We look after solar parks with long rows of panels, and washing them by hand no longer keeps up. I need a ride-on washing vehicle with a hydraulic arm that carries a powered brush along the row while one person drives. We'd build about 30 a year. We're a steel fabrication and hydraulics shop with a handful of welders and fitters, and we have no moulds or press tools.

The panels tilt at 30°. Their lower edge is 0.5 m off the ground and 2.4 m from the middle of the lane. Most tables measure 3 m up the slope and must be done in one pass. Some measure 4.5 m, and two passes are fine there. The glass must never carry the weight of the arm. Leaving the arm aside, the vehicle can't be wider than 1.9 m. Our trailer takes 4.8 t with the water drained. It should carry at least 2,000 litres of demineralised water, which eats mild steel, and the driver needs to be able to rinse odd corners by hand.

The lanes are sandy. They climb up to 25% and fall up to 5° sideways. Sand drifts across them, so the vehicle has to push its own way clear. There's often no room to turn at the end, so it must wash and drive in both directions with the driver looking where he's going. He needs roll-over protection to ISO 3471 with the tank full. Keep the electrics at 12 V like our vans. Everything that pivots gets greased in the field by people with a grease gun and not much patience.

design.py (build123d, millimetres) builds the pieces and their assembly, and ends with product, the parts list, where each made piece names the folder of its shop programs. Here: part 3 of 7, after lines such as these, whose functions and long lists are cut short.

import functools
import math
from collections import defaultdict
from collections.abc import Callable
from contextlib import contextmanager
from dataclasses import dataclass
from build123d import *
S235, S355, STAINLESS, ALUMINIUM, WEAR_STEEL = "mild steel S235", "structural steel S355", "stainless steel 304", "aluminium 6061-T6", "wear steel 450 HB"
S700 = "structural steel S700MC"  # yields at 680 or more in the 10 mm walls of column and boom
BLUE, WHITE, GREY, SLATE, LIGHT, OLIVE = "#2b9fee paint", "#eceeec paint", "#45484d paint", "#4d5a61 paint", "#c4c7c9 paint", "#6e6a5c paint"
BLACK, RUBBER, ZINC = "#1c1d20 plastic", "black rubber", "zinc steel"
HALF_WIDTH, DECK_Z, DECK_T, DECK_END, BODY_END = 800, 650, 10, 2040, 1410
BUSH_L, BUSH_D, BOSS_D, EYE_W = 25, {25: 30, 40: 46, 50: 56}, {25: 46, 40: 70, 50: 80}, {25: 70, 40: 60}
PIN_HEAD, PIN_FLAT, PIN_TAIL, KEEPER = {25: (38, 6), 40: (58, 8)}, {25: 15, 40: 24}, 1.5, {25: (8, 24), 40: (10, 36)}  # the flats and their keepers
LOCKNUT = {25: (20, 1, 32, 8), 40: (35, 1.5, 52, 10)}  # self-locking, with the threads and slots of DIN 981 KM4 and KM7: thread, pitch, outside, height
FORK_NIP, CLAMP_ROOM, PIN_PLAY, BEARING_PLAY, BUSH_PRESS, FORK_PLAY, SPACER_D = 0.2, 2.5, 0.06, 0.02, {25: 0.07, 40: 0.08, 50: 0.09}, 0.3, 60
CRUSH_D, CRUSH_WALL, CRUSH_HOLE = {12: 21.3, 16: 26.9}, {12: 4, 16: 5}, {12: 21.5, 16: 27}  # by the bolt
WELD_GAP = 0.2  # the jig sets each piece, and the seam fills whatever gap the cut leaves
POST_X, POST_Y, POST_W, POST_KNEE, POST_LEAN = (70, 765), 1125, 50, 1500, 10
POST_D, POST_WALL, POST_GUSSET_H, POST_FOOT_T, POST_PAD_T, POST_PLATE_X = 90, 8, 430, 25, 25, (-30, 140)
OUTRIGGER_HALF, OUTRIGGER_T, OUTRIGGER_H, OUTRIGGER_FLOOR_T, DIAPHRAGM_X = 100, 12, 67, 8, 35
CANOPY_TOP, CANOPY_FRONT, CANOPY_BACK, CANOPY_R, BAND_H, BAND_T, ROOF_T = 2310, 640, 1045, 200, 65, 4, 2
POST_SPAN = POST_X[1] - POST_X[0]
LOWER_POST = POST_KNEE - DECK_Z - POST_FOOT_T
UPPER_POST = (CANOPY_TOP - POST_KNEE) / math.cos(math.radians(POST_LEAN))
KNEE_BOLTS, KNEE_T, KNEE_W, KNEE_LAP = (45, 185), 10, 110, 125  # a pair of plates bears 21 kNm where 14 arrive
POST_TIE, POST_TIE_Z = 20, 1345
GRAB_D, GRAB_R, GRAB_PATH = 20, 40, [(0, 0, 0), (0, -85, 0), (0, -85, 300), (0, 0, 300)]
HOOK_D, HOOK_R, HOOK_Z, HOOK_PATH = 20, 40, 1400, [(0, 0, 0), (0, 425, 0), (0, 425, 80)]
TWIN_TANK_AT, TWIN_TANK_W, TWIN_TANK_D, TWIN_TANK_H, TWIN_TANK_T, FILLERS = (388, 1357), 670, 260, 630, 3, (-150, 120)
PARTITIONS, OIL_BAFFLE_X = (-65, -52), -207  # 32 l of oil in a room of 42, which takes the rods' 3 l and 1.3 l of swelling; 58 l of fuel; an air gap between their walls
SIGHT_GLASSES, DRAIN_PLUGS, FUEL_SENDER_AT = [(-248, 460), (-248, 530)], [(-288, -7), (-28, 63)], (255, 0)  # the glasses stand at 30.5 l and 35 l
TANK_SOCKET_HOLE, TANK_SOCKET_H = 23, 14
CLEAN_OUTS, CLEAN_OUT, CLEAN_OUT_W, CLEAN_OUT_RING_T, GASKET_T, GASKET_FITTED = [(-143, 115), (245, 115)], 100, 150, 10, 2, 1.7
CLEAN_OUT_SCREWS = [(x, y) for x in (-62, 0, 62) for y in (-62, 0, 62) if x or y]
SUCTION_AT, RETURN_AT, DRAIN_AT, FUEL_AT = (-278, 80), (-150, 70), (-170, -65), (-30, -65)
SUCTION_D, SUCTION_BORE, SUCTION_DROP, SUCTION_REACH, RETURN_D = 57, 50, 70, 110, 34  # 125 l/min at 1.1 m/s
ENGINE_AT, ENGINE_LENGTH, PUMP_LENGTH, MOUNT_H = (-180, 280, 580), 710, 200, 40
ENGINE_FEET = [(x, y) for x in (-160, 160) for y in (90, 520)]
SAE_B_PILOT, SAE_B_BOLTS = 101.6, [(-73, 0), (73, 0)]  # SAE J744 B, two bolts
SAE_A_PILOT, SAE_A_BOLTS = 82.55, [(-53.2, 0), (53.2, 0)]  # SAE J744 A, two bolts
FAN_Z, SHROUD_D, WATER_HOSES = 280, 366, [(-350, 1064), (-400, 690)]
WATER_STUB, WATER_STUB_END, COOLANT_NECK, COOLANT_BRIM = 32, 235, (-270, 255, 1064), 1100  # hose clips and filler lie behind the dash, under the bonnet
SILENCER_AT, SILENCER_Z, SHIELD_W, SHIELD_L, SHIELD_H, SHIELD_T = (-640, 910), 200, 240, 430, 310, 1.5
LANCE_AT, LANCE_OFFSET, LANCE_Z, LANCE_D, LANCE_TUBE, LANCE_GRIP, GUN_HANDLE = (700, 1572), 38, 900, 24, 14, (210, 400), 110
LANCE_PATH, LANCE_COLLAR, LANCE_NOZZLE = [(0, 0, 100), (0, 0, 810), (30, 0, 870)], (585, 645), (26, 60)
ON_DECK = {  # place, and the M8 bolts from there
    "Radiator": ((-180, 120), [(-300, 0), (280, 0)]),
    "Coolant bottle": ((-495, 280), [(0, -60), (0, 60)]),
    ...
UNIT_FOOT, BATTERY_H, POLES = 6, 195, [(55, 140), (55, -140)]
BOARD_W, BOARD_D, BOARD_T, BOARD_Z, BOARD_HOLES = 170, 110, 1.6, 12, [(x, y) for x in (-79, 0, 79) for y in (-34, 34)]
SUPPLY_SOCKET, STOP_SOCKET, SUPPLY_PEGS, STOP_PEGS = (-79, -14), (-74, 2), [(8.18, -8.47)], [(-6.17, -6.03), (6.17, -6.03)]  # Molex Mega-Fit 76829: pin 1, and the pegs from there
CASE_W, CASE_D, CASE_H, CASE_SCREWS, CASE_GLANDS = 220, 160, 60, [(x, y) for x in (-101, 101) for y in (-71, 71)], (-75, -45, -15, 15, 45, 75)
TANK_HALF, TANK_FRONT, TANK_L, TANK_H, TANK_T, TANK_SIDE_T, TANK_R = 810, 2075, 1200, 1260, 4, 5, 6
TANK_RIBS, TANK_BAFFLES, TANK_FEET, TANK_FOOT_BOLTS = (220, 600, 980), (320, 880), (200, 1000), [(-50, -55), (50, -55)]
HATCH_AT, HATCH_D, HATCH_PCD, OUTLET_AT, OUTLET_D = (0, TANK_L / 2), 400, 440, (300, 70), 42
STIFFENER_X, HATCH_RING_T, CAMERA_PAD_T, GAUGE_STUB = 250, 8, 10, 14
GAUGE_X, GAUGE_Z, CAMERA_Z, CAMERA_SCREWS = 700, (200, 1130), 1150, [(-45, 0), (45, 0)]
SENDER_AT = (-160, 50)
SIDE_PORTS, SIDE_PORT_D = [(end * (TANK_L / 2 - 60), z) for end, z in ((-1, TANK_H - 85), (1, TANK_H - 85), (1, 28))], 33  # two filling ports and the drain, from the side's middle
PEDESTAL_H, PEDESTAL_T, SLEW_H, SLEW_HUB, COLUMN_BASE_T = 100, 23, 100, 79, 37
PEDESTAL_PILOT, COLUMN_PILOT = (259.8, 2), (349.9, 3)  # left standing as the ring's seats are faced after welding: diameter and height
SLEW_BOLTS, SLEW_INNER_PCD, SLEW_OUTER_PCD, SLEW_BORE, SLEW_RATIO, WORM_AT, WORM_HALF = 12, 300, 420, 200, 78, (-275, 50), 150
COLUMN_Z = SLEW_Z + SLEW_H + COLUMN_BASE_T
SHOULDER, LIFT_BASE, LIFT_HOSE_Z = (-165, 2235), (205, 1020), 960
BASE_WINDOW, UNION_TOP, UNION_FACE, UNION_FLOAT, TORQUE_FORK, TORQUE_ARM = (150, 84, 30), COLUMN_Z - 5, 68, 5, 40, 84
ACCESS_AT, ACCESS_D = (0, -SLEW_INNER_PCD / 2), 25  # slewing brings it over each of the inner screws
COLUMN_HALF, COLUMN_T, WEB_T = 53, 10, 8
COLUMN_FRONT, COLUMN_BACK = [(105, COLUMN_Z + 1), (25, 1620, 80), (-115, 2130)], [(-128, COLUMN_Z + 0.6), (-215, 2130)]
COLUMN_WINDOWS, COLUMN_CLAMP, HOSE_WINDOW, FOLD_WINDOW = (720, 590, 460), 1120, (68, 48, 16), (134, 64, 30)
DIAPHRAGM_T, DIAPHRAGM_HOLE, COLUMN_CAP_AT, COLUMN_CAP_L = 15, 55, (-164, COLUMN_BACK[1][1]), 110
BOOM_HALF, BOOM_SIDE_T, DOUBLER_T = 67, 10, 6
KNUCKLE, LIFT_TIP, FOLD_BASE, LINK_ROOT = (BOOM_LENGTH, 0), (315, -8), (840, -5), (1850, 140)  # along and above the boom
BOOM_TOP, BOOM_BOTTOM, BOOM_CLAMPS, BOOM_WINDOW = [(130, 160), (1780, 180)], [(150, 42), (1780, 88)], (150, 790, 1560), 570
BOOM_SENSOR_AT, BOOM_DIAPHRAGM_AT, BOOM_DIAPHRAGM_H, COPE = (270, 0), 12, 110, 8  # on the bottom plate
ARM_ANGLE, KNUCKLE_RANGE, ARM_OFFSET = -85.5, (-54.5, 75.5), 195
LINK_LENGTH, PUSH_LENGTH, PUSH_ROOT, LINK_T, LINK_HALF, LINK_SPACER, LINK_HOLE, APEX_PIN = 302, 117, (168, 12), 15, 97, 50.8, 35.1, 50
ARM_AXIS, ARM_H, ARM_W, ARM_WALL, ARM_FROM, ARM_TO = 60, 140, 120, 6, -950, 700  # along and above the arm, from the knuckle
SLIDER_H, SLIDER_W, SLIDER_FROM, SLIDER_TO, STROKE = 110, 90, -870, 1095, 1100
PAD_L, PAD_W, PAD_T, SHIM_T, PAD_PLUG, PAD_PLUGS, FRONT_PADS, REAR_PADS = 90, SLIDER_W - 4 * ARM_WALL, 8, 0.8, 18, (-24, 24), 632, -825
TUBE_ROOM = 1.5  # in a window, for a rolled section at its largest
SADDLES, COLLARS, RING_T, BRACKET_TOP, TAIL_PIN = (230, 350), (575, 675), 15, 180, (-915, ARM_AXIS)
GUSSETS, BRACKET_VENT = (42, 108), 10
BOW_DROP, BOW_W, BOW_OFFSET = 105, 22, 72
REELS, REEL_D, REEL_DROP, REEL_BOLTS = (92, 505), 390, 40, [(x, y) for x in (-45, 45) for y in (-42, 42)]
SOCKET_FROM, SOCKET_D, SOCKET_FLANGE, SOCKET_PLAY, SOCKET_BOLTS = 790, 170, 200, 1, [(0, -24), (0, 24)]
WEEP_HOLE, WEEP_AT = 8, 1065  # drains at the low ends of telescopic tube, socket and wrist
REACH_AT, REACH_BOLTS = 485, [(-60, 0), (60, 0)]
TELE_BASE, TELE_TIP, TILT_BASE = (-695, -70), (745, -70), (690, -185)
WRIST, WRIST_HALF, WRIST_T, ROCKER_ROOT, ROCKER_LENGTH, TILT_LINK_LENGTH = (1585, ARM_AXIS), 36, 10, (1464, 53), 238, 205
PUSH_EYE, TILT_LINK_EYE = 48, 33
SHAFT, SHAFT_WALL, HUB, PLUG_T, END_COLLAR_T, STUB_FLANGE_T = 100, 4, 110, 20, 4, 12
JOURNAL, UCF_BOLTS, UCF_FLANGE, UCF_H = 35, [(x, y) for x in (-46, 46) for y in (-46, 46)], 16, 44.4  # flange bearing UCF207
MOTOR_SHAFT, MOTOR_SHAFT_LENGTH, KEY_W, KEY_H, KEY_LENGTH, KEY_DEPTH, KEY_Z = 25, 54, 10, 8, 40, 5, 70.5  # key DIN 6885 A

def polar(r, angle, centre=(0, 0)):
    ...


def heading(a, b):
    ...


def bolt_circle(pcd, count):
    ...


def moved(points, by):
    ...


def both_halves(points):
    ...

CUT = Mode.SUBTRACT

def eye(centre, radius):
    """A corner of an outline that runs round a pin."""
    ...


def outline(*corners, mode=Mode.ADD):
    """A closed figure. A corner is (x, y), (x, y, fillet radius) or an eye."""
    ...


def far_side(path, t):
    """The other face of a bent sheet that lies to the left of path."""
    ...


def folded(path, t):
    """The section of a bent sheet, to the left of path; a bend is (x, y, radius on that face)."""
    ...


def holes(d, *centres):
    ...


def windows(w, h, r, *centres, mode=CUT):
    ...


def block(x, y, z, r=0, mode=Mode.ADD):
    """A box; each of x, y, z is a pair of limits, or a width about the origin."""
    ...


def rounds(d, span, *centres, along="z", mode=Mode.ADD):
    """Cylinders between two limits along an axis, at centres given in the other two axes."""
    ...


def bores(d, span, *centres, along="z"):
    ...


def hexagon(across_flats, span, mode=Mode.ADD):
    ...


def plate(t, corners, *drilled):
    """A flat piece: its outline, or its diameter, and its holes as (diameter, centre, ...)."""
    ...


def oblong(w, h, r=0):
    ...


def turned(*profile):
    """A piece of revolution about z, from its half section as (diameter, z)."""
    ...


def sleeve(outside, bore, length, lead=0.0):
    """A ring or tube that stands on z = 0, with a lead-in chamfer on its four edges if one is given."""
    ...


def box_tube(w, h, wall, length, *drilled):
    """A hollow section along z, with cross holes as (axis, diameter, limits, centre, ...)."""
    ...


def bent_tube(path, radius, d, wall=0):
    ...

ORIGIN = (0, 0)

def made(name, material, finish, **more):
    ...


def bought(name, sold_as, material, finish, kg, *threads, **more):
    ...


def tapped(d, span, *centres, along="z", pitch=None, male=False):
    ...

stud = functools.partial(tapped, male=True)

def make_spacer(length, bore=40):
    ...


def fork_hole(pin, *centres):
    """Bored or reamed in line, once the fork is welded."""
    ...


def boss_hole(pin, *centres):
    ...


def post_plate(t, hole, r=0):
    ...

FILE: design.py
@made("Post foot", S355, GREY)
def make_post_foot():
    return post_plate(POST_FOOT_T, 22, 10)


@made("Post gusset", S355, GREY)
def make_post_gusset():
    return plate(OUTRIGGER_T, [ORIGIN, (95, 0), (95, 15, 10), (10, POST_GUSSET_H, 5), (0, POST_GUSSET_H)])


@made("Lower post", S355, GREY)
def make_lower_post():
    with BuildPart() as post:
        block(POST_W, POST_D, (0, LOWER_POST))  # solid bar
    return post.part


@made("Post tie", S355, GREY)
def make_post_tie():
    return box_tube(POST_TIE, POST_TIE, 2, POST_SPAN + POST_W / 2)


@made("Upper post", S355, GREY)
def make_upper_post():
    with BuildPart() as post:
        with Locations((0, 0, -20)):
            add(box_tube(POST_W, POST_D, POST_WALL, UPPER_POST + 40))
        with Locations(Rotation(-POST_LEAN, 0, 0)):
            block(200, 800, (0, CANOPY_TOP - POST_KNEE), mode=Mode.INTERSECT)
        bores(CRUSH_HOLE[16], (-POST_W, POST_W), *[(0, z) for z in KNEE_BOLTS], along="x")
    return post.part


KNEE_HOLES = [polar(z, 90 + POST_LEAN) for z in KNEE_BOLTS]


@made("Knee plate", S355, GREY)
def make_knee_plate():
    half = KNEE_W / 2
    return plate(KNEE_T, [(-half, -KNEE_LAP, 8), (half, -KNEE_LAP, 8), (half, 0), eye(KNEE_HOLES[1], 38), (-half, 0)], (17, *KNEE_HOLES))


@made("Canopy crossbar", S355, GREY)
def make_canopy_crossbar():
    return box_tube(POST_D, POST_W, POST_WALL, POST_SPAN - POST_W)


CANOPY_PLAN = both_halves([(-(POST_SPAN + POST_W) / 2 - BAND_T, CANOPY_BACK), (-(POST_SPAN + POST_W) / 2 - BAND_T, CANOPY_FRONT, CANOPY_R)])


@made("Canopy band", S235, GREY)
def make_canopy_band():
    with BuildPart() as band:
        with BuildSketch():
            folded(CANOPY_PLAN, BAND_T)
        extrude(amount=BAND_H)
    return band.part


@made("Canopy roof", S235, GREY)
def make_canopy_roof():
    return plate(ROOF_T, CANOPY_PLAN)


@made("Grab handle", S235, GREY)
def make_grab_handle():
    return bent_tube(GRAB_PATH, GRAB_R, GRAB_D, 2)


@made("Hose hook", S355, GREY)
def make_hose_hook():
    return bent_tube(HOOK_PATH, HOOK_R, HOOK_D)


TWIN_TANK_SECTION = both_halves([(TWIN_TANK_D / 2, 0), (TWIN_TANK_D / 2, TWIN_TANK_H, 30)])


@made("Twin tank shell", S235, GREY)
def make_twin_tank_shell():
    with BuildPart() as shell:
        with BuildSketch(Plane.YZ):
            folded(TWIN_TANK_SECTION, TWIN_TANK_T)
        extrude(amount=TWIN_TANK_W / 2, both=True)
        bores(50.5, (TWIN_TANK_H - 10, TWIN_TANK_H), *[(x, 0) for x in FILLERS])
        bores(TANK_SOCKET_HOLE, (TWIN_TANK_H - 10, TWIN_TANK_H), FUEL_SENDER_AT)
        bores(TANK_SOCKET_HOLE, (-TWIN_TANK_D, 0), *SIGHT_GLASSES, along="y")
        with BuildSketch(Plane.XZ):
            windows(CLEAN_OUT, CLEAN_OUT, 20, *CLEAN_OUTS, mode=Mode.ADD)
        extrude(amount=TWIN_TANK_D, mode=CUT)
    return shell.part


@made("Twin tank wall", S235, GREY)
def make_twin_tank_wall():
    return plate(TWIN_TANK_T, far_side(TWIN_TANK_SECTION, TWIN_TANK_T + 0.2))


@made("Twin tank floor", S235, GREY)
def make_twin_tank_floor():
    return plate(UNIT_FOOT, oblong(TWIN_TANK_W + 58, TWIN_TANK_D, 10), (9, *ON_DECK["Twin tank floor"][1]), (26, DRAIN_AT, FUEL_AT), (RETURN_D + WELD_GAP, RETURN_AT), (SUCTION_D + WELD_GAP, SUCTION_AT),
                 (TANK_SOCKET_HOLE, *DRAIN_PLUGS), (6, ((sum(PARTITIONS) + TWIN_TANK_T) / 2, 0)))  # the last vents the air gap


@made("Oil baffle", S235, "steel")
def make_oil_baffle():
    """Returning oil goes round it and over it, and sheds its air, before it reaches the suction."""
    back = TWIN_TANK_D / 2 - TWIN_TANK_T
    return plate(TWIN_TANK_T, [(-70, 0), (back, 0), (back, 420), (-70, 420, 20)])


@bought("Suction elbow", "weld-in elbow 57 x 3.5 with a tail for a 2 inch suction hose", "steel", "steel", 0.8)
def make_suction_elbow():
    bend = bent_tube([(0, 0, -UNIT_FOOT - 20), (0, 0, SUCTION_DROP), (-SUCTION_REACH, 0, SUCTION_DROP)], 51, SUCTION_D, (SUCTION_D - SUCTION_BORE) / 2)
    with BuildPart() as elbow:
        add(bend)
        add(sleeve(SUCTION_D + 10, SUCTION_D - 2, 4))
    return elbow.part


@bought("Return diffuser", "weld-in return diffuser with a tail for a 1 inch hose, 150 l/min", "steel", "steel", 0.5)
def make_return_diffuser():
    with BuildPart() as diffuser:
        add(turned((0, -170), (RETURN_D, -170), (RETURN_D, 0), (42, 0), (42, 4), (30, 4), (30, 22), (32, 22), (29, 30), (25, 30), (25, -167), (0, -167)))
        for axis in "xy":
            bores(14, (-RETURN_D, RETURN_D), *[(0, -30 - 24 * k) for k in range(6)], along=axis)
    return diffuser.part


@bought("Filler", "weld-in filler neck 50 with strainer and breather cap", "steel", ZINC, 0.4)
def make_filler():
    return turned((0, -60), (50, -60), (50, 0), (62, 0), (62, 3), (50, 3), (50, 22), (76, 22), (76, 40), (66, 46), (0, 46))


def clean_out_plate(t, hole, window=True):
    with BuildPart() as piece:
        with BuildSketch():
            RectangleRounded(CLEAN_OUT_W, CLEAN_OUT_W, 13)
            holes(hole, *CLEAN_OUT_SCREWS)
            if window:
                windows(CLEAN_OUT, CLEAN_OUT, 20, ORIGIN)
        extrude(amount=t)
    return piece.part

@made("Cleanout ring", S235, GREY)
def make_cleanout_ring():
    """Welded on all round, inside and out; the tank's wall closes its tapped holes."""
    return clean_out_plate(CLEAN_OUT_RING_T, 6)


@made("Cleanout gasket", "rubber NBR", RUBBER)
def make_cleanout_gasket():
    return clean_out_plate(GASKET_T, 6.6)


@made("Cleanout cover", S235, GREY)
def make_cleanout_cover():
    return clean_out_plate(TWIN_TANK_T, 6.6, window=False)


@bought("Tank socket", "weld socket M22x1.5", "steel", GREY, 0.07, tapped(22, (TANK_SOCKET_H, 0), pitch=1.5))
def make_tank_socket():
    return sleeve(36, 22, TANK_SOCKET_H)


def screw_in_head():
    """An M22x1.5 stud with its sealing collar and hexagon."""
    add(turned((0, -12), (22, -12), (22, 0), (30, 0), (30, 3), (0, 3)))
    hexagon(24, (3, 11))


@bought("Drain plug", "magnetic drain plug M22x1.5 with captive seal", "steel", ZINC, 0.08, stud(22, (0, -12), pitch=1.5))
def make_drain_plug():
    with BuildPart() as plug:
        screw_in_head()
    return plug.part


@bought("Sight glass", "oil level sight glass M22x1.5 with captive seal", "aluminium", "aluminium", 0.03, stud(22, (0, -12), pitch=1.5))
def make_sight_glass():
    with BuildPart() as glass:
        screw_in_head()
        for span in ((-12, 6), (9, 11)):
            bores(16, span)
    return glass.part


SENDER_HEAD = 35


@bought("Fuel sender", "screw-in reed-chain fuel level sender M22x1.5, 600 long, 10 to 180 ohms, 12 V, with a two-pole plug", STAINLESS, "stainless steel", 0.4, stud(22, (0, -12), pitch=1.5))
def make_fuel_sender():
    with BuildPart() as sender:
        screw_in_head()
        rounds(18, (-600, SENDER_HEAD))
    return sender.part


@bought("Tank nipple", "weld-in hose nipple for a hole of 26", "steel", "steel", 0.06)
def make_tank_nipple():
    return turned((19, -UNIT_FOOT), (25.8, -UNIT_FOOT), (25.8, 0), (32, 0), (32, 4), (24, 4), (24, 22), (26, 22), (23, 30), (19, 30))


# ---- Power pack and deck units

ENGINE_FOOT_Z = DECK_Z + MOUNT_H - ENGINE_AT[2]


@bought("Engine", "four-cylinder turbo diesel 2434 cm3, 44 kW at 2600 rpm, with fan, 12 V 60 A alternator, starter, SAE 4 housing and SAE B pump drive", "cast iron", "#5a6670 paint", 235,
        tapped(12, (ENGINE_LENGTH, ENGINE_LENGTH - 25), *SAE_B_BOLTS, along="y"))
def make_engine():
    dipstick = bent_tube([(-110, 235, 130), (-190, 235, 200), (-190, 235, 440)], 40, 8)
    with BuildPart() as engine:
        block(200, (40, 540), (-175, -60), 20)  # sump
        block(236, (0, 600), (-80, 300), 12)  # crankcase
        block(210, (20, 560), (290, 400), 10)  # head
        block(150, (35, 545), (390, 470), 25)  # rocker cover
        rounds(50, (465, 492), (-20, 200))  # oil filler cap
        add(dipstick)
        block((-205, -175), (230, 240), (435, 470), 4)  # its handle
        rounds(376, (590, ENGINE_LENGTH), along="y")  # flywheel housing
        rounds(140, (-35, 0), along="y")  # crank pulley
        rounds(110, (-80, 0), (0, FAN_Z), along="y")  # water pump and fan hub
        with BuildSketch(Plane.XZ.offset(50)), Locations((0, FAN_Z)), PolarLocations(50, 7):
            outline((0, -18), (120, -42, 15), (120, 42, 15), (0, 18))
        extrude(amount=25)
        rounds(130, (0, 170), (-175, 260), along="y")  # alternator
        rounds(90, (380, 595), (-155, 205), along="y")  # starter
        block((-160, -100), (90, 520), (320, 380), 20)  # exhaust manifold
        rounds(130, (250, 400), (-205, 390), along="y")  # turbocharger
        block((100, 150), (70, 520), (320, 385), 18)  # inlet manifold
        block((110, 170), (160, 380), (170, 290), 10)  # injection pump
        for y in {y for _, y in ENGINE_FEET}:
            block(370, (y - 30, y + 30), (ENGINE_FOOT_Z, ENGINE_FOOT_Z + 10))
        bores(11, (ENGINE_FOOT_Z, ENGINE_FOOT_Z + 10), *ENGINE_FEET)
        bores(SAE_B_PILOT + 0.1, (ENGINE_LENGTH - 12, ENGINE_LENGTH), along="y")
        bores(12, (ENGINE_LENGTH - 25, ENGINE_LENGTH), *SAE_B_BOLTS, along="y")
    return engine.part


@bought("Engine mount", "bobbin mount 60 x 40, M10 stud and M10 hole", "steel", RUBBER, 0.25, stud(10, (0, -12)), tapped(10, (MOUNT_H, MOUNT_H - 18)))
def make_engine_mount():
    return turned((0, -12), (10, -12), (10, 0), (60, 0), (60, 3), (50, MOUNT_H / 2), (60, MOUNT_H - 3), (60, MOUNT_H), (10, MOUNT_H), (10, MOUNT_H - 18), (0, MOUNT_H - 18))


def pump_flange():
    """An SAE B flange without its pilot, on z = 0."""
    return plate(15, [eye(SAE_B_BOLTS[0], 16), (0, -62, 55), eye(SAE_B_BOLTS[1], 16), (0, 62, 55)], (13.5, *SAE_B_BOLTS))


@bought("Travel pump", "variable axial-piston pump 28 cm3, 330 bar, SAE B with through drive and charge pump", "cast iron", GREY, 24, tapped(12, (PUMP_LENGTH, PUMP_LENGTH - 25), *SAE_B_BOLTS))
def make_travel_pump():
    with BuildPart() as pump:
        add(pump_flange())
        rounds(SAE_B_PILOT, (-9, 75))
        block(180, 150, (70, PUMP_LENGTH), 8)
        block(90, (70, 115), (85, 175), 6)
        bores(SAE_B_PILOT + 0.1, (PUMP_LENGTH - 12, PUMP_LENGTH))
        bores(12, (PUMP_LENGTH - 25, PUMP_LENGTH), *SAE_B_BOLTS)
    return pump.part


@bought("Gear pump", "triple gear pump, group 2, 14 + 14 + 8.5 cm3, 250, 250 and 160 bar, one inlet, SAE B flange, "
        "with a check and unloading valve of 150 bar on its third section", "aluminium", "aluminium", 13)
def make_gear_pump():
    """Above 150 bar the valve shuts the third section off from the other two and lets it idle to the inlet; at the main relief the pump then takes 36 kW."""
    with BuildPart() as pump:
        add(pump_flange())
        rounds(SAE_B_PILOT, (-9, 0))
        block(80, 92, (10, 262))
        with Locations(*[(0, 0, 20 + 82 * k) for k in range(3)]):
            block(90, 102, (0, 74), 10)
        block(84, 102, (260, 318), 4)  # the unloading valve and its adjuster
        rounds(30, (318, 362))
    return pump.part


def feet(name):
    """The strap by which a bought unit is bolted to the deck."""
    bolts = ON_DECK[name][1]
    add(plate(UNIT_FOOT, [eye(centre, 16) for centre in bolts], (9, *bolts)))


def cooler(name, w, d, h):
    with BuildPart() as unit:
        feet(name)
        block(w - 10, d - 16, (5, h - 5))
        with Locations((0, 0, 0), (0, 0, h - 45)):
            block(w, d, (0, 45), 6)
        with GridLocations(24, 0, int(w / 24), 1):
            block(4, d - 6, (40, h - 40))
    return unit.part


RADIATOR, FAN_HEIGHT = "engine radiator 500 x 440 with filler neck, pressure cap and fan shroud", ENGINE_AT[2] + FAN_Z - DECK_Z
RADIATOR_STUBS = moved([COOLANT_NECK[::2], *WATER_HOSES], (-ON_DECK["Radiator"][0][0], -DECK_Z))


@bought("Radiator", RADIATOR, "aluminium", "#1c1d20 paint", 16)
def make_radiator():
    core, (x, y) = cooler("Radiator", 500, 80, 440), ON_DECK["Radiator"][0]
    neck, brim = (COOLANT_NECK[0] - x, COOLANT_NECK[1] - y), COOLANT_BRIM - DECK_Z
    with BuildPart() as radiator:
        add(core)
        rounds(WATER_STUB, (30, WATER_STUB_END - y), *RADIATOR_STUBS, along="y")
        rounds(WATER_STUB, (30, neck[1]), RADIATOR_STUBS[0], along="y")
        rounds(42, (RADIATOR_STUBS[0][1] - 20, brim), neck)
        rounds(56, (brim - 4, brim + 12), neck)  # the pressure cap
    return radiator.part


@bought("Coolant bottle", "clear coolant recovery bottle 1.2 l with level marks, on its bracket", "PP", "#e8e6d8 plastic", 0.7)
def make_coolant_bottle():
    with BuildPart() as bottle:
        feet("Coolant bottle")
        block(20, 70, (0, 130))
        block(80, 90, (120, 310), 14)
        rounds(44, (305, 335))
    return bottle.part


@bought("Fan shroud", RADIATOR, "steel", "#1c1d20 paint", 3)
def make_fan_shroud():
    with BuildPart() as shroud:
        block(500, (40, 65), (UNIT_FOOT, 434))
        rounds(SHROUD_D, (63, 105), (0, FAN_HEIGHT), along="y")
        block(496, (40, 63), (UNIT_FOOT + 2, 432), mode=CUT)
        bores(SHROUD_D - 4, (60, 105), (0, FAN_HEIGHT), along="y")
        bores(WATER_STUB + 1, (60, 65), *RADIATOR_STUBS, along="y")
    return shroud.part


@bought("Oil cooler", "hydraulic oil cooler 420 x 390", "aluminium", "#1c1d20 paint", 9)
def make_oil_cooler():
    return cooler("Oil cooler", 420, 45, 390)


@bought("Battery", "starter battery 12 V 105 Ah in its clamp tray", "PP", BLACK, 27)
def make_battery():
    with BuildPart() as battery:
        feet("Battery")
        block(175, 350, (0, BATTERY_H), 5)
        rounds(18, (BATTERY_H, BATTERY_H + 18), *POLES)
    return battery.part


@bought("Terminal fuse", "battery terminal clamp with fuses of 60 A and 300 A under a cover", "PA6", "#c0281e plastic", 0.15)
def make_terminal_fuse():
    with BuildPart() as fuse:
        block((-16, 40), 34, (0, 26), 3)
        bores(18, (0, 18))
        block((-16, 0), 2, (0, 18), mode=CUT)
    return fuse.part


@bought("Silencer", "spark-arresting exhaust silencer 160 x 380, lagged under a second skin, on its bracket", "steel", "steel", 9)
def make_silencer():
    with BuildPart() as silencer:
        feet("Silencer")
        block(120, 20, (0, SILENCER_Z - 50))
        rounds(160, (-190, 190), (0, SILENCER_Z), along="y")
    return silencer.part


@made("Heat shield", STAINLESS, "stainless steel")
def make_heat_shield():
    """Screens battery, air cleaner and intake hose from the silencer; the fan's air passes through it and out by the louvres."""
    half = SHIELD_L / 2
    with BuildPart() as shield:
        with BuildSketch(Plane.YZ):
            folded(both_halves([(half + 36, SHIELD_T), (half, SHIELD_T, 2), (half, SHIELD_H, 2 + SHIELD_T)]), SHIELD_T)
        extrude(amount=SHIELD_W / 2, both=True)
        bores(9, (0, SHIELD_T), *ON_DECK["Heat shield"][1])
    return shield.part


@bought("Air cleaner", "dry air cleaner 170 x 320 on its bracket", "PP", BLACK, 3)
def make_air_cleaner():
    with BuildPart() as cleaner:
        feet("Air cleaner")
        block(160, 24, (0, 220))
        rounds(170, (-160, 160), (0, 280), along="x")
        rounds(182, (-160, -110), (0, 280), along="x")
    return cleaner.part


def valve_block(name, coils):
    with BuildPart() as valve:
        feet(name)
        block(130, 70, (0, 60), 2)
        rounds(34, (60, 110), *[(42 * (k - (coils - 1) / 2), 0) for k in range(coils)])
    return valve.part


@bought("Pilot valve", "pilot supply block with solenoid valves for enable, brake release and two-speed, 12 V 18 W", "aluminium", "aluminium", 4)
def make_pilot_valve():
    return valve_block("Pilot valve", 3)


@bought("Reversing valve", "solenoid valve that swaps the joystick's pilot lines, 12 V 18 W", "aluminium", "aluminium", 3)
def make_reversing_valve():
    return valve_block("Reversing valve", 1)


VALVE_SECTIONS = [42 * k for k in range(-3, 5)]


@bought("Boom valve", "load-sensing proportional valve block, eight sections, with main and port reliefs, coils 12 V 1.5 A", "cast iron", GREY, 34)
def make_boom_valve():
    with BuildPart() as valve:
        feet("Boom valve")
        block(330, 90, (0, 100))
        with Locations(*[(x - 21, 0) for x in VALVE_SECTIONS]):
            block(39, 110, (8, 120), 3)
            rounds(32, (-92, 92), (0, 60), along="y")
            rounds(20, (120, 138), (0, -28), (0, 28))
    return valve.part


@bought("Water pump", "plunger water pump 80 l/min at 40 bar with hydraulic motor, regulator and selector", "brass", "#2f4f7f paint", 26)
def make_water_pump():
    with BuildPart() as pump:
        feet("Water pump")
        block(170, (-40, 160), (0, 150), 14)
        block((60, 120), (-30, 150), (30, 130), 6)
        rounds(100, (-160, -40), (0, 80), along="y")
        rounds(44, (130, 220), (90, 20))
        rounds(26, (120, 128), *[(y, 80) for y in (5, 60, 115)], along="x")
    return pump.part


@bought("Strainer", "suction strainer G1 1/4, 50 mesh", "PP", BLACK, 1.2)
def make_strainer():
    with BuildPart() as strainer:
        feet("Strainer")
        add(turned((0, 0), (84, 0), (84, 120), (98, 120), (98, 150), (60, 165), (0, 165)))
    return strainer.part


@bought("Return filter", "oil return filter, 100 l/min, 10 microns, with bypass, on its foot", "aluminium", "aluminium", 2.5)
def make_return_filter():
    with BuildPart() as unit:
        feet("Return filter")
        add(turned((0, 0), (86, 0), (86, 155), (96, 155), (96, 200), (70, 208), (0, 208)))
    return unit.part


UNION, UNION_H = "rotary union with eight oil passages 250 bar, one water passage 40 bar with stainless wetted parts, and a slip ring of twelve ways 5 A", 200


@bought("Rotary union", UNION, "cast iron", GREY, 11)
def make_rotary_union():
    with BuildPart() as housing:
        feet("Rotary union")
        rounds(130, (0, UNION_H))
        block((0, UNION_FACE), 112, (20, 100), 4)
        bores(90.1, (10, UNION_H - 10))
        bores(80.1, (10, UNION_H))
    return housing.part


@bought("Union rotor", UNION, "steel", ZINC, 12)
def make_union_rotor():
    """Its head floats in the column's window; only the round end of its torque arm lies in a fork, where it is free to slide and swivel."""
    with BuildPart() as rotor:
        add(turned((0, 10.1), (90, 10.1), (90, UNION_H - 10.1), (80, UNION_H - 10.1), (80, UNION_H + 5), (0, UNION_H + 5)))
        with BuildSketch(Plane.XY.offset(UNION_H + 5)):
            RectangleRounded(BASE_WINDOW[0] - 2 * UNION_FLOAT, BASE_WINDOW[1] - 2 * UNION_FLOAT, BASE_WINDOW[2])
            Rectangle(TORQUE_ARM, TORQUE_FORK - 3 * UNION_FLOAT, align=(Align.MIN, Align.CENTER))
            with Locations((TORQUE_ARM, 0)):
                Circle(TORQUE_FORK / 2 - FORK_PLAY)
        extrude(amount=UNION_TOP - DECK_Z - UNION_H - 5)
    return rotor.part


@bought("Lance clip", "spring clip for a spray lance of 24, on its stand", "PA6", BLACK, 0.4)
def make_lance_clip():
    """The lance's grip stands in it; lifted clear, the thin tube passes out through the slit."""
    seat = LANCE_Z + LANCE_GRIP[0] - DECK_Z
    with BuildPart() as clip:
        feet("Lance clip")
        rounds(24, (0, seat + 20))
        block((0, LANCE_OFFSET), 20, (seat - 6, seat + 14))
        with Locations((LANCE_OFFSET, 0, seat)):
            rounds(LANCE_D + 12, (-6, 40))
            bores(LANCE_D, (0, 40))
            block(LANCE_TUBE + 2, (-LANCE_TUBE / 2 - 1, LANCE_D), (-6, 40), mode=CUT)
    return clip.part


@bought("Hand lance", "spray gun with a bent lance of 900 and a nozzle, 40 bar", "PP", BLACK, 1.2)
def make_hand_lance():
    tube, (bend, tip) = bent_tube(LANCE_PATH, 60, LANCE_TUBE), map(Vector, LANCE_PATH[1:])
    with BuildPart() as lance:
        block(44, 32, (0, 130), 8)
        block((-10, GUN_HANDLE), 28, (10, 46), 8)
        add(tube)
        rounds(LANCE_D, LANCE_GRIP)
        rounds(LANCE_D + 8, LANCE_COLLAR)
        with Locations(Plane(tip, z_dir=tip - bend)):
            rounds(LANCE_NOZZLE[0], (-2, LANCE_NOZZLE[1]))
    return lance.part


@bought("Fuse box", "sealed fuse and relay box 12 V with stop relay, seat relay and start interlock", "PA6", BLACK, 0.8)
def make_fuse_box():
    with BuildPart() as box:
        feet("Fuse box")
        block(150, 90, (0, 55), 4)
        block(156, 96, (45, 75), 6)
    return box.part


@bought("Slope sensor", "two-axis inclinometer, CAN, 12 V 0.5 W, IP67, M12 plugs", "aluminium", BLACK, 0.2)
def make_slope_sensor():
    with BuildPart() as sensor:
        feet("Slope sensor")
        block(60, 50, (0, 28), 3)
    return sensor.part


CASE = "die-cast case 220 x 160 x 64, IP67, with lid seal and six cable glands"


@bought("Controller case", CASE, "aluminium", "aluminium", 0.9, tapped(3, (BOARD_Z, 4), *BOARD_HOLES), tapped(4, (CASE_H, CASE_H - 14), *CASE_SCREWS))
def make_controller_case():
    with BuildPart() as case:
        feet("Controller case")
        add(plate(CASE_H, oblong(CASE_W, CASE_D, 9)))
        with BuildSketch(Plane.XY.offset(3)):
            RectangleRounded(CASE_W - 6, CASE_D - 6, 6)
            holes(14, *CASE_SCREWS)
        extrude(amount=CASE_H, mode=CUT)
        rounds(7, (3, BOARD_Z), *BOARD_HOLES)
        rounds(24, (CASE_D / 2, CASE_D / 2 + 18), *[(x, 40) for x in CASE_GLANDS], along="y")
        bores(10.5, (CASE_D / 2 - 3, CASE_D), *[(x, 40) for x in CASE_GLANDS], along="y")
        bores(3, (4, BOARD_Z), *BOARD_HOLES)
        bores(4, (CASE_H - 14, CASE_H), *CASE_SCREWS)
    return case.part


@bought("Controller lid", "lid for the die-cast case 220 x 160, with its seal", "aluminium", "aluminium", 0.35)
def make_controller_lid():
    return plate(4, oblong(CASE_W, CASE_D, 9), (4.5, *CASE_SCREWS))


@made("Controller board", "FR4", "green plastic")
def make_controller_board():
    return plate(BOARD_T, oblong(BOARD_W, BOARD_D), (3.2, *BOARD_HOLES), (1.8, *moved(SUPPLY_PEGS, SUPPLY_SOCKET)), (3, *moved(STOP_PEGS, STOP_SOCKET)))


# ---- Water tank: y from its front wall, z from its underside

@made("Tank floor", STAINLESS, WHITE)
def make_tank_floor():
    with BuildPart() as floor:
        with BuildSketch(Plane.YZ):
            folded([(0, 0), (TANK_L, 0, TANK_R + TANK_T), (TANK_L, TANK_H - TANK_T)], TANK_T)
        extrude(amount=TANK_HALF, both=True)
    return floor.part


HATCH_SCREWS = bolt_circle(HATCH_PCD, 6)


@made("Tank top", STAINLESS, WHITE)
def make_tank_top():
    with BuildPart() as top:
        with BuildSketch(Plane.YZ):
            folded([(TANK_L, TANK_H), (0, TANK_H, TANK_R + TANK_T), (0, TANK_T)], TANK_T)
        extrude(amount=TANK_HALF, both=True)
        bores(HATCH_D, (TANK_H - 10, TANK_H), HATCH_AT)
        bores(OUTLET_D + WELD_GAP, (0, 10), OUTLET_AT, along="y")
        bores(GAUGE_STUB + WELD_GAP, (0, 10), *[(GAUGE_X, z) for z in GAUGE_Z], SENDER_AT, along="y")
    return top.part


@made("Tank side", STAINLESS, WHITE)
def make_tank_side():
    half, ear = TANK_L / 2 + 10, (TANK_L / 2 - 30, TANK_H + 28)
    return plate(TANK_SIDE_T, both_halves([(half, -10, 10), (half, TANK_H + 60, 25), (half - 70, TANK_H + 60, 25), (half - 150, TANK_H + 10, 30)]), (36, *both_halves([ear])),
                 (SIDE_PORT_D + WELD_GAP, *SIDE_PORTS))


@made("Tank baffle", STAINLESS, "stainless steel")
def make_tank_baffle():
    top = TANK_H - TANK_T
    return plate(TANK_T, both_halves([(TANK_HALF - 80, TANK_T), (TANK_HALF, 80), (TANK_HALF, top - 80), (TANK_HALF - 80, top)]), (420, (-380, TANK_H / 2), (380, TANK_H / 2)))


@made("Tank stiffener", STAINLESS, "stainless steel")
def make_tank_stiffener():
    return box_tube(40, 60, 3, TANK_H - 2 * TANK_T - TANK_R)


@made("Hatch ring", STAINLESS, WHITE)
def make_hatch_ring():
    return plate(HATCH_RING_T, HATCH_PCD + 30, (HATCH_D, ORIGIN), (6, *HATCH_SCREWS))


@made("Camera pad", STAINLESS, WHITE)
def make_camera_pad():
    return plate(CAMERA_PAD_T, oblong(116, 50, 10), (6, *CAMERA_SCREWS))


@made("Tank rib", STAINLESS, WHITE)
def make_tank_rib():
    return box_tube(20, 60, 2, TANK_H)


@made("Tank foot", STAINLESS, WHITE)
def make_tank_foot():
    return plate(8, both_halves([(130, 0), (80, -85, 15)]), (13.5, *TANK_FOOT_BOLTS))


@bought("Hatch", "tank hatch 400 with screw lid, gasket, vent and mesh basket", "PP", BLACK, 2.5)
def make_hatch():
    with BuildPart() as hatch:
        add(turned((0, -150), (330, -150), (HATCH_D - 4, 0), (HATCH_PCD + 24, 0), (HATCH_PCD + 24, 6), (HATCH_D + 10, 6), (HATCH_D + 10, 30), (90, 40), (90, 70), (0, 75),
                   (0, 30), (HATCH_D - 10, 22), (HATCH_D - 10, 0), (326, -147), (0.1, -147)))
        bores(6.6, (0, 6), *HATCH_SCREWS)
    return hatch.part


@bought("Outlet valve", "stainless angle ball valve DN32 with a weld end", STAINLESS, "stainless steel", 1.6)
def make_outlet_valve():
    with BuildPart() as valve:
        add(turned((0, -3), (OUTLET_D, -3), (OUTLET_D, 20), (66, 20), (66, 72), (0, 72)))
        rounds(38, (0, 48), (0, 47), along="x")
        rounds(14, (30, 55), (0, 47), along="y")
        block((-100, 12), (52, 56), (37, 57))
        bores(32, (-3, 64))
        bores(30, (0, 48), (0, 47), along="x")
    return valve.part


@bought("Side port", "stainless weld socket G3/4 with a black screw plug", STAINLESS, BLACK, 0.1)
def make_side_port():
    with BuildPart() as port:
        add(turned((24, -TANK_SIDE_T), (SIDE_PORT_D, -TANK_SIDE_T), (SIDE_PORT_D, 0), (38, 0), (38, 11), (0, 11), (0, 0), (24, 0)))
        hexagon(27, (11, 20))
    return port.part


@bought("Level gauge", "sight-tube level gauge, 930 between its stainless weld ends", STAINLESS, "stainless steel", 0.7)
def make_level_gauge():
    with BuildPart() as gauge:
        with Locations(*[(0, z) for z in GAUGE_Z]):
            block(30, 40, (0, 24), 3)
        rounds(16, (GAUGE_Z[0] + 15, GAUGE_Z[1] - 15), (0, 13), along="y")
        rounds(GAUGE_STUB, (-TANK_T, 0), *[(0, z) for z in GAUGE_Z])
        bores(6, (-TANK_T, 13), *[(0, z) for z in GAUGE_Z])
        bores(10, (GAUGE_Z[0] - 8, GAUGE_Z[1] + 8), (0, 13), along="y")
    return gauge.part


@bought("Level sender", "hydrostatic level sender 0 to 160 mbar, CAN, 12 V 0.5 W, M12 plug, in its stainless weld socket", STAINLESS, "stainless steel", 0.2)
def make_level_sender():
    return turned((6, -TANK_T), (GAUGE_STUB, -TANK_T), (GAUGE_STUB, 0), (30, 0), (30, 20), (24, 20), (24, 60), (12, 60), (12, 70), (0, 70), (0, 15), (6, 15))


@bought("Rear camera", "rear-view camera 12 V 2 W, IP69", "aluminium", BLACK, 0.3)
def make_rear_camera():
    with BuildPart() as camera:
        add(plate(3, oblong(110, 44, 8), (6.6, *CAMERA_SCREWS)))
        block(64, 44, (0, 55), 6)
        rounds(28, (55, 62))
    return camera.part


# ---- Slew drive and column

SLEW_DRIVE = "ball slewing ring with self-locking worm gearbox 78:1, 10 kNm, bolt circles 300 and 420, lip-sealed, with two grease nipples and a multi-turn absolute CAN encoder on its worm"
WORM_FLANGE = [(WORM_AT[0] + x, WORM_AT[1] + z) for x, z in SAE_A_BOLTS]


@bought("Slew housing", SLEW_DRIVE, "cast iron", GREY, 46, tapped(12, (WORM_HALF, WORM_HALF - 22), *WORM_FLANGE, along="y"))
def make_slew_housing():
    with BuildPart() as housing:
        add(turned((260, 0), (490, 0), (490, 82), (470, 82), (470, 15), (350, 15), (350, SLEW_HUB), (260, SLEW_HUB)))
        rounds(98, (-WORM_HALF, WORM_HALF), WORM_AT, along="y")
        block((WORM_AT[0] - 68, WORM_AT[0] + 68), (WORM_HALF - 25, WORM_HALF), (1, 99))
        add(turned((350, 15), (470, 15), (470, SLEW_H), (350, SLEW_H)), mode=CUT)
        bores(SAE_A_PILOT + 0.1, (10 - WORM_HALF, WORM_HALF), WORM_AT, along="y")
        bores(12, (WORM_HALF - 22, WORM_HALF), *WORM_FLANGE, along="y")
        bores(17.5, (0, SLEW_HUB), *bolt_circle(SLEW_INNER_PCD, SLEW_BOLTS))
        with Locations(*[Rot(0, 0, angle) * Pos(245, 0, WORM_AT[1]) * Rot(0, 90, 0) for angle in (-120, 120)]):
            add(turned((0, -5), (7, -5), (7, 3), (4.5, 5), (6.5, 7), (4.5, 9.5), (0, 9.5)))  # grease nipples, one to each side of the worm
    return housing.part


@bought("Slew encoder", SLEW_DRIVE, "aluminium", BLACK, 0.4)
def make_slew_encoder():
    return turned((0, 0), (80, 0), (80, 8), (58, 8), (58, 47), (52, 50), (0, 50))


@bought("Slew ring", SLEW_DRIVE, "steel", "steel", 34, tapped(16, (SLEW_H, SLEW_H - 32), *bolt_circle(SLEW_OUTER_PCD, SLEW_BOLTS)))
def make_slew_ring():
    with BuildPart() as ring:
        add(turned((350.1, 15.05), (469, 15.05), (469, WORM_AT[1] - 8), (467.2, WORM_AT[1] - 2), (467.2, WORM_AT[1] + 2), (469, WORM_AT[1] + 8), (469, 80), (456, 80), (456, SLEW_H), (350.1, SLEW_H)))
        bores(16, (SLEW_H - 32, SLEW_H), *bolt_circle(SLEW_OUTER_PCD, SLEW_BOLTS))
    return ring.part


KEY_PROUD, KEY_WIDTH = KEY_H - KEY_DEPTH, {MOTOR_SHAFT: 8, JOURNAL: KEY_W}


def keyed_bore(span, d=MOTOR_SHAFT):
    bores(d, span)
    block((0, d / 2 + KEY_PROUD + 0.3), KEY_WIDTH[d], span, mode=CUT)


@bought("Slew worm", SLEW_DRIVE, "steel", "steel", 8)
def make_slew_worm():
    with BuildPart() as worm:
        crests = [(d, 18.4 * k + dz - WORM_HALF) for k in range(-3, 4) for d, dz in ((58, -7), (SAE_A_PILOT, -2), (SAE_A_PILOT, 2), (58, 7))]
        add(turned((0, 10.1 - 2 * WORM_HALF), (SAE_A_PILOT, 10.1 - 2 * WORM_HALF), (SAE_A_PILOT, -230), (58, -230), *crests, (58, -70), (SAE_A_PILOT, -70), (SAE_A_PILOT, -6.1), (0, -6.1)))
        keyed_bore((-MOTOR_SHAFT_LENGTH - 2, 0))
    return worm.part


ORBITAL_MOTOR = "orbital hydraulic motor 200 cm3, 400 Nm, SAE A flange, keyed shaft 25, with anti-cavitation checks"


@bought("Orbital motor", ORBITAL_MOTOR, "cast iron", "#1c1d20 paint", 7)
def make_orbital_motor():
    with BuildPart() as motor:
        add(plate(14, [eye(SAE_A_BOLTS[0], 13), (0, -56, 44), eye(SAE_A_BOLTS[1], 13), (0, 56, 44)], (13.5, *SAE_A_BOLTS)))
        rounds(SAE_A_PILOT, (-6, 0))
        rounds(76, (14, 50))
        block(78, (-42, 52), (40, 105), 6)
        rounds(80, (105, 160))
        bores(30.1, (0, 90))
        bores(MOTOR_SHAFT + 0.1, (-6, 0))
    return motor.part


@bought("Motor shaft", ORBITAL_MOTOR, "steel", "steel", 0.8)
def make_motor_shaft():
    with BuildPart() as shaft:
        rounds(30, (0.1, 89.9))
        rounds(MOTOR_SHAFT, (-MOTOR_SHAFT_LENGTH, 0.1))
        block((0, MOTOR_SHAFT / 2 + KEY_PROUD), KEY_WIDTH[MOTOR_SHAFT], (2 - MOTOR_SHAFT_LENGTH, -20))
    return shaft.part


@made("Column base", S355, WHITE)
def make_column_base(faced=True):
    with BuildPart() as base:
        with BuildSketch(Plane.XY.offset(-COLUMN_PILOT[1])):
            Circle(235)
            windows(*BASE_WINDOW, ORIGIN)
            with Locations((-TORQUE_ARM / 2 - UNION_FLOAT, 0)):
                SlotCenterToCenter(TORQUE_ARM, TORQUE_FORK, mode=CUT)
            holes(17.5, *bolt_circle(SLEW_OUTER_PCD, SLEW_BOLTS))
            holes(ACCESS_D, ACCESS_AT)
        extrude(amount=COLUMN_BASE_T + COLUMN_PILOT[1])
        if faced:
            with Locations((0, 0, -COLUMN_PILOT[1])):
                add(sleeve(480, *COLUMN_PILOT), mode=CUT)
    return base.part


@bought("Access plug", "push-in rubber plug for a hole of 25", "rubber EPDM", RUBBER, 0.008)
def make_access_plug():
    return turned((0, -12), (ACCESS_D - 2, -12), (ACCESS_D + 0.4, -9), (ACCESS_D + 0.4, 0), (ACCESS_D + 7, 0), (ACCESS_D + 5, 3), (0, 3))


@made("Column side", S700, WHITE)
def make_column_side():
    return plate(COLUMN_T, [(-140, COLUMN_Z), (160, COLUMN_Z), eye(LIFT_BASE, 48), (120, 1070, 50), (47, 1623, 300), (-92, 2130, 100), eye(SHOULDER, 62)],
                 boss_hole(40, SHOULDER), fork_hole(40, LIFT_BASE))


COLUMN_FACE = Plane((*COLUMN_FRONT[0], 0), x_dir=(0, 0, 1), z_dir=polar(1, heading(*COLUMN_FRONT[:2]) + 90))


@made("Column front", S700, WHITE)
def make_column_front():
    with BuildPart() as web:
        with BuildSketch():
            folded(COLUMN_FRONT, WEB_T)
        extrude(amount=COLUMN_HALF, both=True)
        with BuildSketch(COLUMN_FACE):
            windows(*HOSE_WINDOW, (0, LIFT_HOSE_Z - COLUMN_Z), mode=Mode.ADD)  # for the lift cylinder's hoses
        extrude(amount=WEB_T, mode=CUT)
    return web.part


@made("Column back", S700, WHITE)
def make_column_back():
    with BuildPart() as web:
        with BuildSketch():
            Rectangle(math.dist(*COLUMN_BACK), 2 * COLUMN_HALF, align=(Align.MIN, Align.CENTER))
            windows(*HOSE_WINDOW, *[(x, 0) for x in COLUMN_WINDOWS])  # the hoses leave in pairs, and the web between them carries the slew's torque
            holes(6, (COLUMN_CLAMP, 0))
        extrude(amount=WEB_T)
    return web.part


@made("Column cap", S355, WHITE)
def make_column_cap():
    """Welded to all four walls, it keeps the box square where the shoulder's boss leads the slew's torque in."""
    return plate(DIAPHRAGM_T, oblong(COLUMN_CAP_L, 2 * COLUMN_HALF - WELD_GAP), (DIAPHRAGM_HOLE, ORIGIN))


CLAMP_WAYS, CLAMP_H = (-52, -34, -16, 16, 34, 52), 28


@bought("Hose clamp", "six-way hose clamp block", "PP", "#1f9a80 plastic", 0.06)
def make_hose_clamp():
    with BuildPart() as clamp:
        block(34, 128, (0, CLAMP_H), 2)
        bores(16, (-20, 20), *[(y, CLAMP_H / 2) for y in CLAMP_WAYS], along="x")
        bores(6.6, (0, CLAMP_H))
    return clamp.part


@made("Clamp pad", S235, WHITE)
def make_clamp_pad():
    return plate(WEB_T, oblong(40, 70, 6), (6, ORIGIN))


# ---- Main boom, along x from the shoulder

BOOM_TIP = [(1660, 80, 150), (1775, 15, 60), eye(KNUCKLE, 52), eye(LINK_ROOT, 55)]


@made("Boom side", S700, WHITE)
def make_boom_side():
    return plate(BOOM_SIDE_T, [eye(ORIGIN, 62), (190, 10, 120), eye(LIFT_TIP, 50), (430, -22, 100), (700, 5, 60), eye(FOLD_BASE, 48), (930, 30, 40), *BOOM_TIP, (70, 174, 120)],
                 fork_hole(40, ORIGIN, LIFT_TIP, FOLD_BASE, KNUCKLE), boss_hole(40, LINK_ROOT))


def strip(length, half):
    return [(0, -half), (length, -half), (length, half), (0, half)]


@made("Boom top", S700, WHITE)
def make_boom_top():
    return plate(WEB_T, strip(math.dist(*BOOM_TOP), BOOM_HALF), (6, *[(x, 0) for x in BOOM_CLAMPS]))


@made("Boom bottom", S700, WHITE)
def make_boom_bottom():
    with BuildPart() as web:
        with BuildSketch():
            outline(*strip(math.dist(*BOOM_BOTTOM), BOOM_HALF))
            windows(*FOLD_WINDOW, (BOOM_WINDOW - BOOM_BOTTOM[0][0], 0))  # for the fold cylinder's hoses
            holes(8, *moved(ON_DECK["Slope sensor"][1], BOOM_SENSOR_AT))
        extrude(amount=WEB_T)
    return web.part


@made("Boom diaphragm", S355, WHITE)
def make_boom_diaphragm():
    """Welded to all four walls, it keeps the box square where the shoulder's fork twists it. Its coped corners pass the seams, and let rain out."""
    x, y = BOOM_HALF - WELD_GAP / 2, (BOOM_DIAPHRAGM_H - WELD_GAP) / 2
    return plate(DIAPHRAGM_T, both_halves([(x - COPE, -y), (x, COPE - y), (x, y - COPE), (x - COPE, y)]), (DIAPHRAGM_HOLE, ORIGIN))


@made("Pin doubler", S700, WHITE)
def make_pin_doubler():
    return plate(DOUBLER_T, 84, fork_hole(40, ORIGIN))


def slotted_doubler(corners, slot_at, slot_length, *drilled):
    with BuildPart() as doubler:
        add(plate(DOUBLER_T, corners, *drilled))
        with BuildSketch(), Locations(slot_at):
            SlotOverall(slot_length, 36)  # plug weld
        extrude(amount=DOUBLER_T, mode=CUT)
    return doubler.part


@made("Ram doubler", S700, WHITE)
def make_ram_doubler():
    return slotted_doubler([(680, 35, 8), eye(FOLD_BASE, 42), (910, 60, 60), (1010, 135, 6), (740, 140, 20)], (830, 100), 125, fork_hole(40, FOLD_BASE))


@made("Tip doubler", S700, WHITE)
def make_tip_doubler():
    return slotted_doubler([(1440, 105, 5), (1665, 90, 150), (1782, 22, 60), eye(KNUCKLE, 45), eye(LINK_ROOT, 48), (1520, 180, 20)], (1635, 142), 180, fork_hole(40, KNUCKLE), (BOSS_D[40] + 1, LINK_ROOT))


def link(t, length, radius, waist, *drilled):
    """Two eyes and a narrower shank between them."""
    with BuildPart() as piece:
        with BuildSketch() as shape:
            with Locations(ORIGIN, (length, 0)):
                Circle(radius)
            Rectangle(length, waist, align=(Align.MIN, Align.CENTER))
            fillet([v for v in shape.vertices() if abs(v.Y) > 1], radius)
            for d, *centres in drilled:
                holes(d, *centres)
        extrude(amount=t)
    return piece.part


def with_nipple_hole(blank, t, length):
    """A link with a hole for a grease nipple in the end of its free eye."""
    with BuildPart() as piece:
        add(blank)
        bores(6, (length, 2 * length), (0, t / 2), along="x")
    return piece.part


@made("Knuckle link", S355, WHITE)
def make_knuckle_link():
    return link(LINK_T, LINK_LENGTH, 40, 48, (LINK_HOLE, ORIGIN, (LINK_LENGTH, 0)))


LINK_PIN_END = LINK_HALF + LINK_T + LOCKNUT[40][3] + PIN_TAIL
LINK_PIN_THREADS = [stud(LOCKNUT[40][0], (side * (LINK_HALF + LINK_T - 0.5), side * LINK_PIN_END), pitch=LOCKNUT[40][1])[0] for side in (-1, 1)]


def make_link_pin(d):
    """A nut at each end clamps a link against the journal's shoulder."""
    (thread, pitch, *_), journal, seat = LOCKNUT[40], d - PIN_PLAY, LINK_HALF + LINK_T - CLAMP_ROOM
    half = [(journal, LINK_HALF - 0.5), (journal - 1, LINK_HALF), (thread, LINK_HALF), (thread, seat), (thread - 1.6 * pitch, seat), (thread - 1.6 * pitch, seat + 2), (thread, seat + 2),
            (thread, LINK_PIN_END - pitch), (thread - 2 * pitch, LINK_PIN_END), (0, LINK_PIN_END)]
    return turned(*half, *[(d, -z) for d, z in half[::-1]])


@made("Link spacer", S355, WHITE)
def make_link_spacer():
    return make_spacer(LINK_SPACER, APEX_PIN + FORK_PLAY)

@made("Push link", S355, WHITE)
def make_push_link(drilled=True):
    blank = plate(LINK_T, [eye(ORIGIN, PUSH_EYE), eye((PUSH_LENGTH, 0), PUSH_EYE)], boss_hole(40, ORIGIN), (BUSH_D[APEX_PIN], (PUSH_LENGTH, 0)))
    return with_nipple_hole(blank, LINK_T, PUSH_LENGTH) if drilled else blank


# ---- Outer arm. Plates across it are drawn about the tube's axis, with x toward the boom

@made("Knuckle cheek", S355, WHITE)
def make_knuckle_cheek():
    return plate(COLUMN_T, [eye(ORIGIN, 52), eye(PUSH_ROOT, 55), (SADDLES[1], 40), (SADDLES[1], BRACKET_TOP), (70, BRACKET_TOP)], boss_hole(40, ORIGIN), fork_hole(40, PUSH_ROOT))


def tube_ring(corners, *drilled, socket=False):
    """A plate with a window through which a tube of the arm passes. Where it is welded on, two sides of the window lie on the tube."""
    w, h, shift = (SLIDER_W + SOCKET_PLAY, SLIDER_H + SOCKET_PLAY, 0) if socket else (ARM_W + TUBE_ROOM, ARM_H + TUBE_ROOM, TUBE_ROOM / 2)
    with BuildPart() as ring:
        add(plate(RING_T, corners, *drilled))
        with BuildSketch():
            windows(w, h, 1.5 * ARM_WALL, (shift, shift), mode=Mode.ADD)
        extrude(amount=RING_T, mode=CUT)
    return ring.part


SADDLE_TOP, RING_HALF, RING_FOOT = BRACKET_TOP - ARM_AXIS, ARM_W / 2 + 22, -ARM_H / 2 - 22


def saddle(reach):
    return tube_ring([(-RING_HALF, RING_FOOT, 20), (RING_HALF, RING_FOOT, 20), (reach, -20), (reach, SADDLE_TOP), (-RING_HALF, SADDLE_TOP)])


@made("Inner saddle", S355, WHITE)
def make_inner_saddle():
    return saddle(ARM_OFFSET - COLUMN_HALF - COLUMN_T)


@made("Outer saddle", S355, WHITE)
def make_outer_saddle():
    return saddle(ARM_OFFSET + COLUMN_HALF + COLUMN_T)


@made("Knuckle web", S355, WHITE)
def make_knuckle_web():
    """With cheeks, top and outer saddle it makes a closed box, which bears the twist of the arm that lies beside it."""
    with BuildPart() as web:
        with BuildSketch():
            folded([(SADDLES[0], BRACKET_TOP), (SADDLES[0], GUSSETS[0], 2.5 * WEB_T), (SADDLES[1], GUSSETS[0])], WEB_T)
        extrude(amount=COLUMN_HALF - WELD_GAP / 2, both=True)
        bores(BRACKET_VENT, (GUSSETS[0], GUSSETS[0] + WEB_T), (SADDLES[1] - 2 * BRACKET_VENT, 0), along="y")
    return web.part


@made("Knuckle top", S355, WHITE)
def make_knuckle_top():
    near, far, end = COLUMN_HALF + COLUMN_T, -ARM_OFFSET - RING_HALF, SADDLES[1] + RING_T
    return plate(WEB_T, [(75, near), (75, -near), (SADDLES[0] - 15, far), (end, far), (end, near)])


@made("Knuckle gusset", S355, WHITE)
def make_knuckle_gusset():
    """It ends on the first collar, which bears its thrust in place of the tube's wall."""
    start, tube = SADDLES[1] + RING_T, ARM_W / 2 - ARM_OFFSET
    return plate(WEB_T, [(start, COLUMN_HALF), (start, tube), (COLLARS[0], tube), (COLLARS[0], RING_HALF - ARM_OFFSET), (start + 12, COLUMN_HALF)])


@made("Arm collar", S355, WHITE)
def make_arm_collar():
    return tube_ring(both_halves([(RING_HALF, RING_FOOT, 20), (RING_HALF, 150, 25)]), (44, (-40, 112), (40, 112)))


@made("Cylinder guard", S355, WHITE)
def make_cylinder_guard():
    """A bow beside the telescope's barrel, from the outer saddle to the collar at the arm's mouth."""
    start, end = SADDLES[1] + RING_T, COLLARS[1]
    with BuildPart() as guard:
        with BuildSketch():
            folded([(start, 0), (start, -BOW_DROP, BOW_W + 8), (end - 25, -BOW_DROP, BOW_W + 8), (end, -BOW_DROP / 2, BOW_W + 8), (end, 0)], BOW_W)
        extrude(amount=WEB_T)
    return guard.part


@made("Outer arm", S355, WHITE)
def make_outer_arm():
    plugs, through = [(0, FRONT_PADS + s - ARM_FROM) for s in PAD_PLUGS], (-ARM_H, ARM_H)
    return box_tube(ARM_W, ARM_H, ARM_WALL, ARM_TO - ARM_FROM, ("x", PAD_PLUG, through, *plugs), ("y", PAD_PLUG, through, *plugs), ("x", 25, through, (0, TAIL_PIN[0] - ARM_FROM)),
                    ("x", 6, (-ARM_W, 0), *[(y, reel + x - ARM_FROM) for reel in REELS for x, y in REEL_BOLTS]), ("y", 6, through, *[(0, s - ARM_FROM) for s in (FRONT_PADS, REAR_PADS)]),
                    ("y", 6, (0, ARM_H), *[(y, REACH_AT + x - ARM_FROM) for x, y in REACH_BOLTS]))


@made("Telescopic tube", S355, WHITE)
def make_telescopic_tube():
    plugs, through = [(0, REAR_PADS + s - SLIDER_FROM) for s in PAD_PLUGS], (-SLIDER_H, SLIDER_H)
    return box_tube(SLIDER_W, SLIDER_H, ARM_WALL, SLIDER_TO - SLIDER_FROM, ("x", PAD_PLUG, through, *plugs), ("y", PAD_PLUG, through, *plugs),
                    ("y", WEEP_HOLE, (-SLIDER_H, 0), (0, WEEP_AT - SLIDER_FROM)))


@made("Tube plug", S355, WHITE)
def make_tube_plug():
    return plate(PLUG_T, oblong(SLIDER_W - 2 * ARM_WALL - WELD_GAP, SLIDER_H - 2 * ARM_WALL - WELD_GAP, ARM_WALL), (16, *SOCKET_BOLTS))


def pad_plate(t):
    return plate(t, oblong(PAD_L, PAD_W, 4), (PAD_PLUG + FORK_PLAY, *[(x, 0) for x in PAD_PLUGS]), (10, ORIGIN))


@made("Slide pad", "acetal (POM)", BLACK)
def make_slide_pad():
    """As wide as the tube's flat, so that the load goes into the tube's corners. With its two plugs out, it slides out of the arm's end with its shim."""
    return pad_plate(PAD_T)


@made("Pad shim", STAINLESS, "stainless steel")
def make_pad_shim():
    """Shims are added or left out to suit the tubes, and as the pads wear."""
    return pad_plate(SHIM_T)


@bought("Pad plug", "hexagon screw plug DIN 910 M18x1.5", "steel", ZINC, 0.045, stud(PAD_PLUG, (0, -12), pitch=1.5))
def make_pad_plug():
    with BuildPart() as plug:
        add(turned((0, -12), (PAD_PLUG - 2, -12), (PAD_PLUG, -11), (PAD_PLUG, 0), (23, 0), (23, 4), (0, 4)))
        hexagon(17, (4, 12))
    return plug.part


@bought("Reach sensor", "draw-wire length and angle sensor for crane arms, 1500 mm, CAN, 12 V 1 W, M12 plug", "aluminium", LIGHT, 0.9)
def make_reach_sensor():
    with BuildPart() as sensor:
        add(plate(UNIT_FOOT, oblong(140, 80, 8), (6.6, *REACH_BOLTS)))
        block(96, (-40, 62), (2, 68), 5)
    return sensor.part


@made("Tail cap", S235, WHITE)
def make_tail_cap():
    with BuildPart() as cap:
        with BuildSketch(Plane.XZ):
            folded(both_halves([(ARM_WALL + 0.2 - ARM_W / 2, 62), (ARM_WALL + 0.2 - ARM_W / 2, 0, 6)]), 3)
        extrude(amount=ARM_H / 2 - 2 * ARM_WALL, both=True)
        bores(25 + FORK_PLAY, (-ARM_W, ARM_W), (0, TAIL_PIN[0] - ARM_FROM), along="x")
    return cap.part


@made("Telescope lug", S355, WHITE)
def make_telescope_lug():
    rise = ARM_AXIS - ARM_H / 2 - TELE_BASE[1]
    return plate(WRIST_T, [eye(ORIGIN, 30), (45, rise), (-60, rise)], fork_hole(25, ORIGIN))
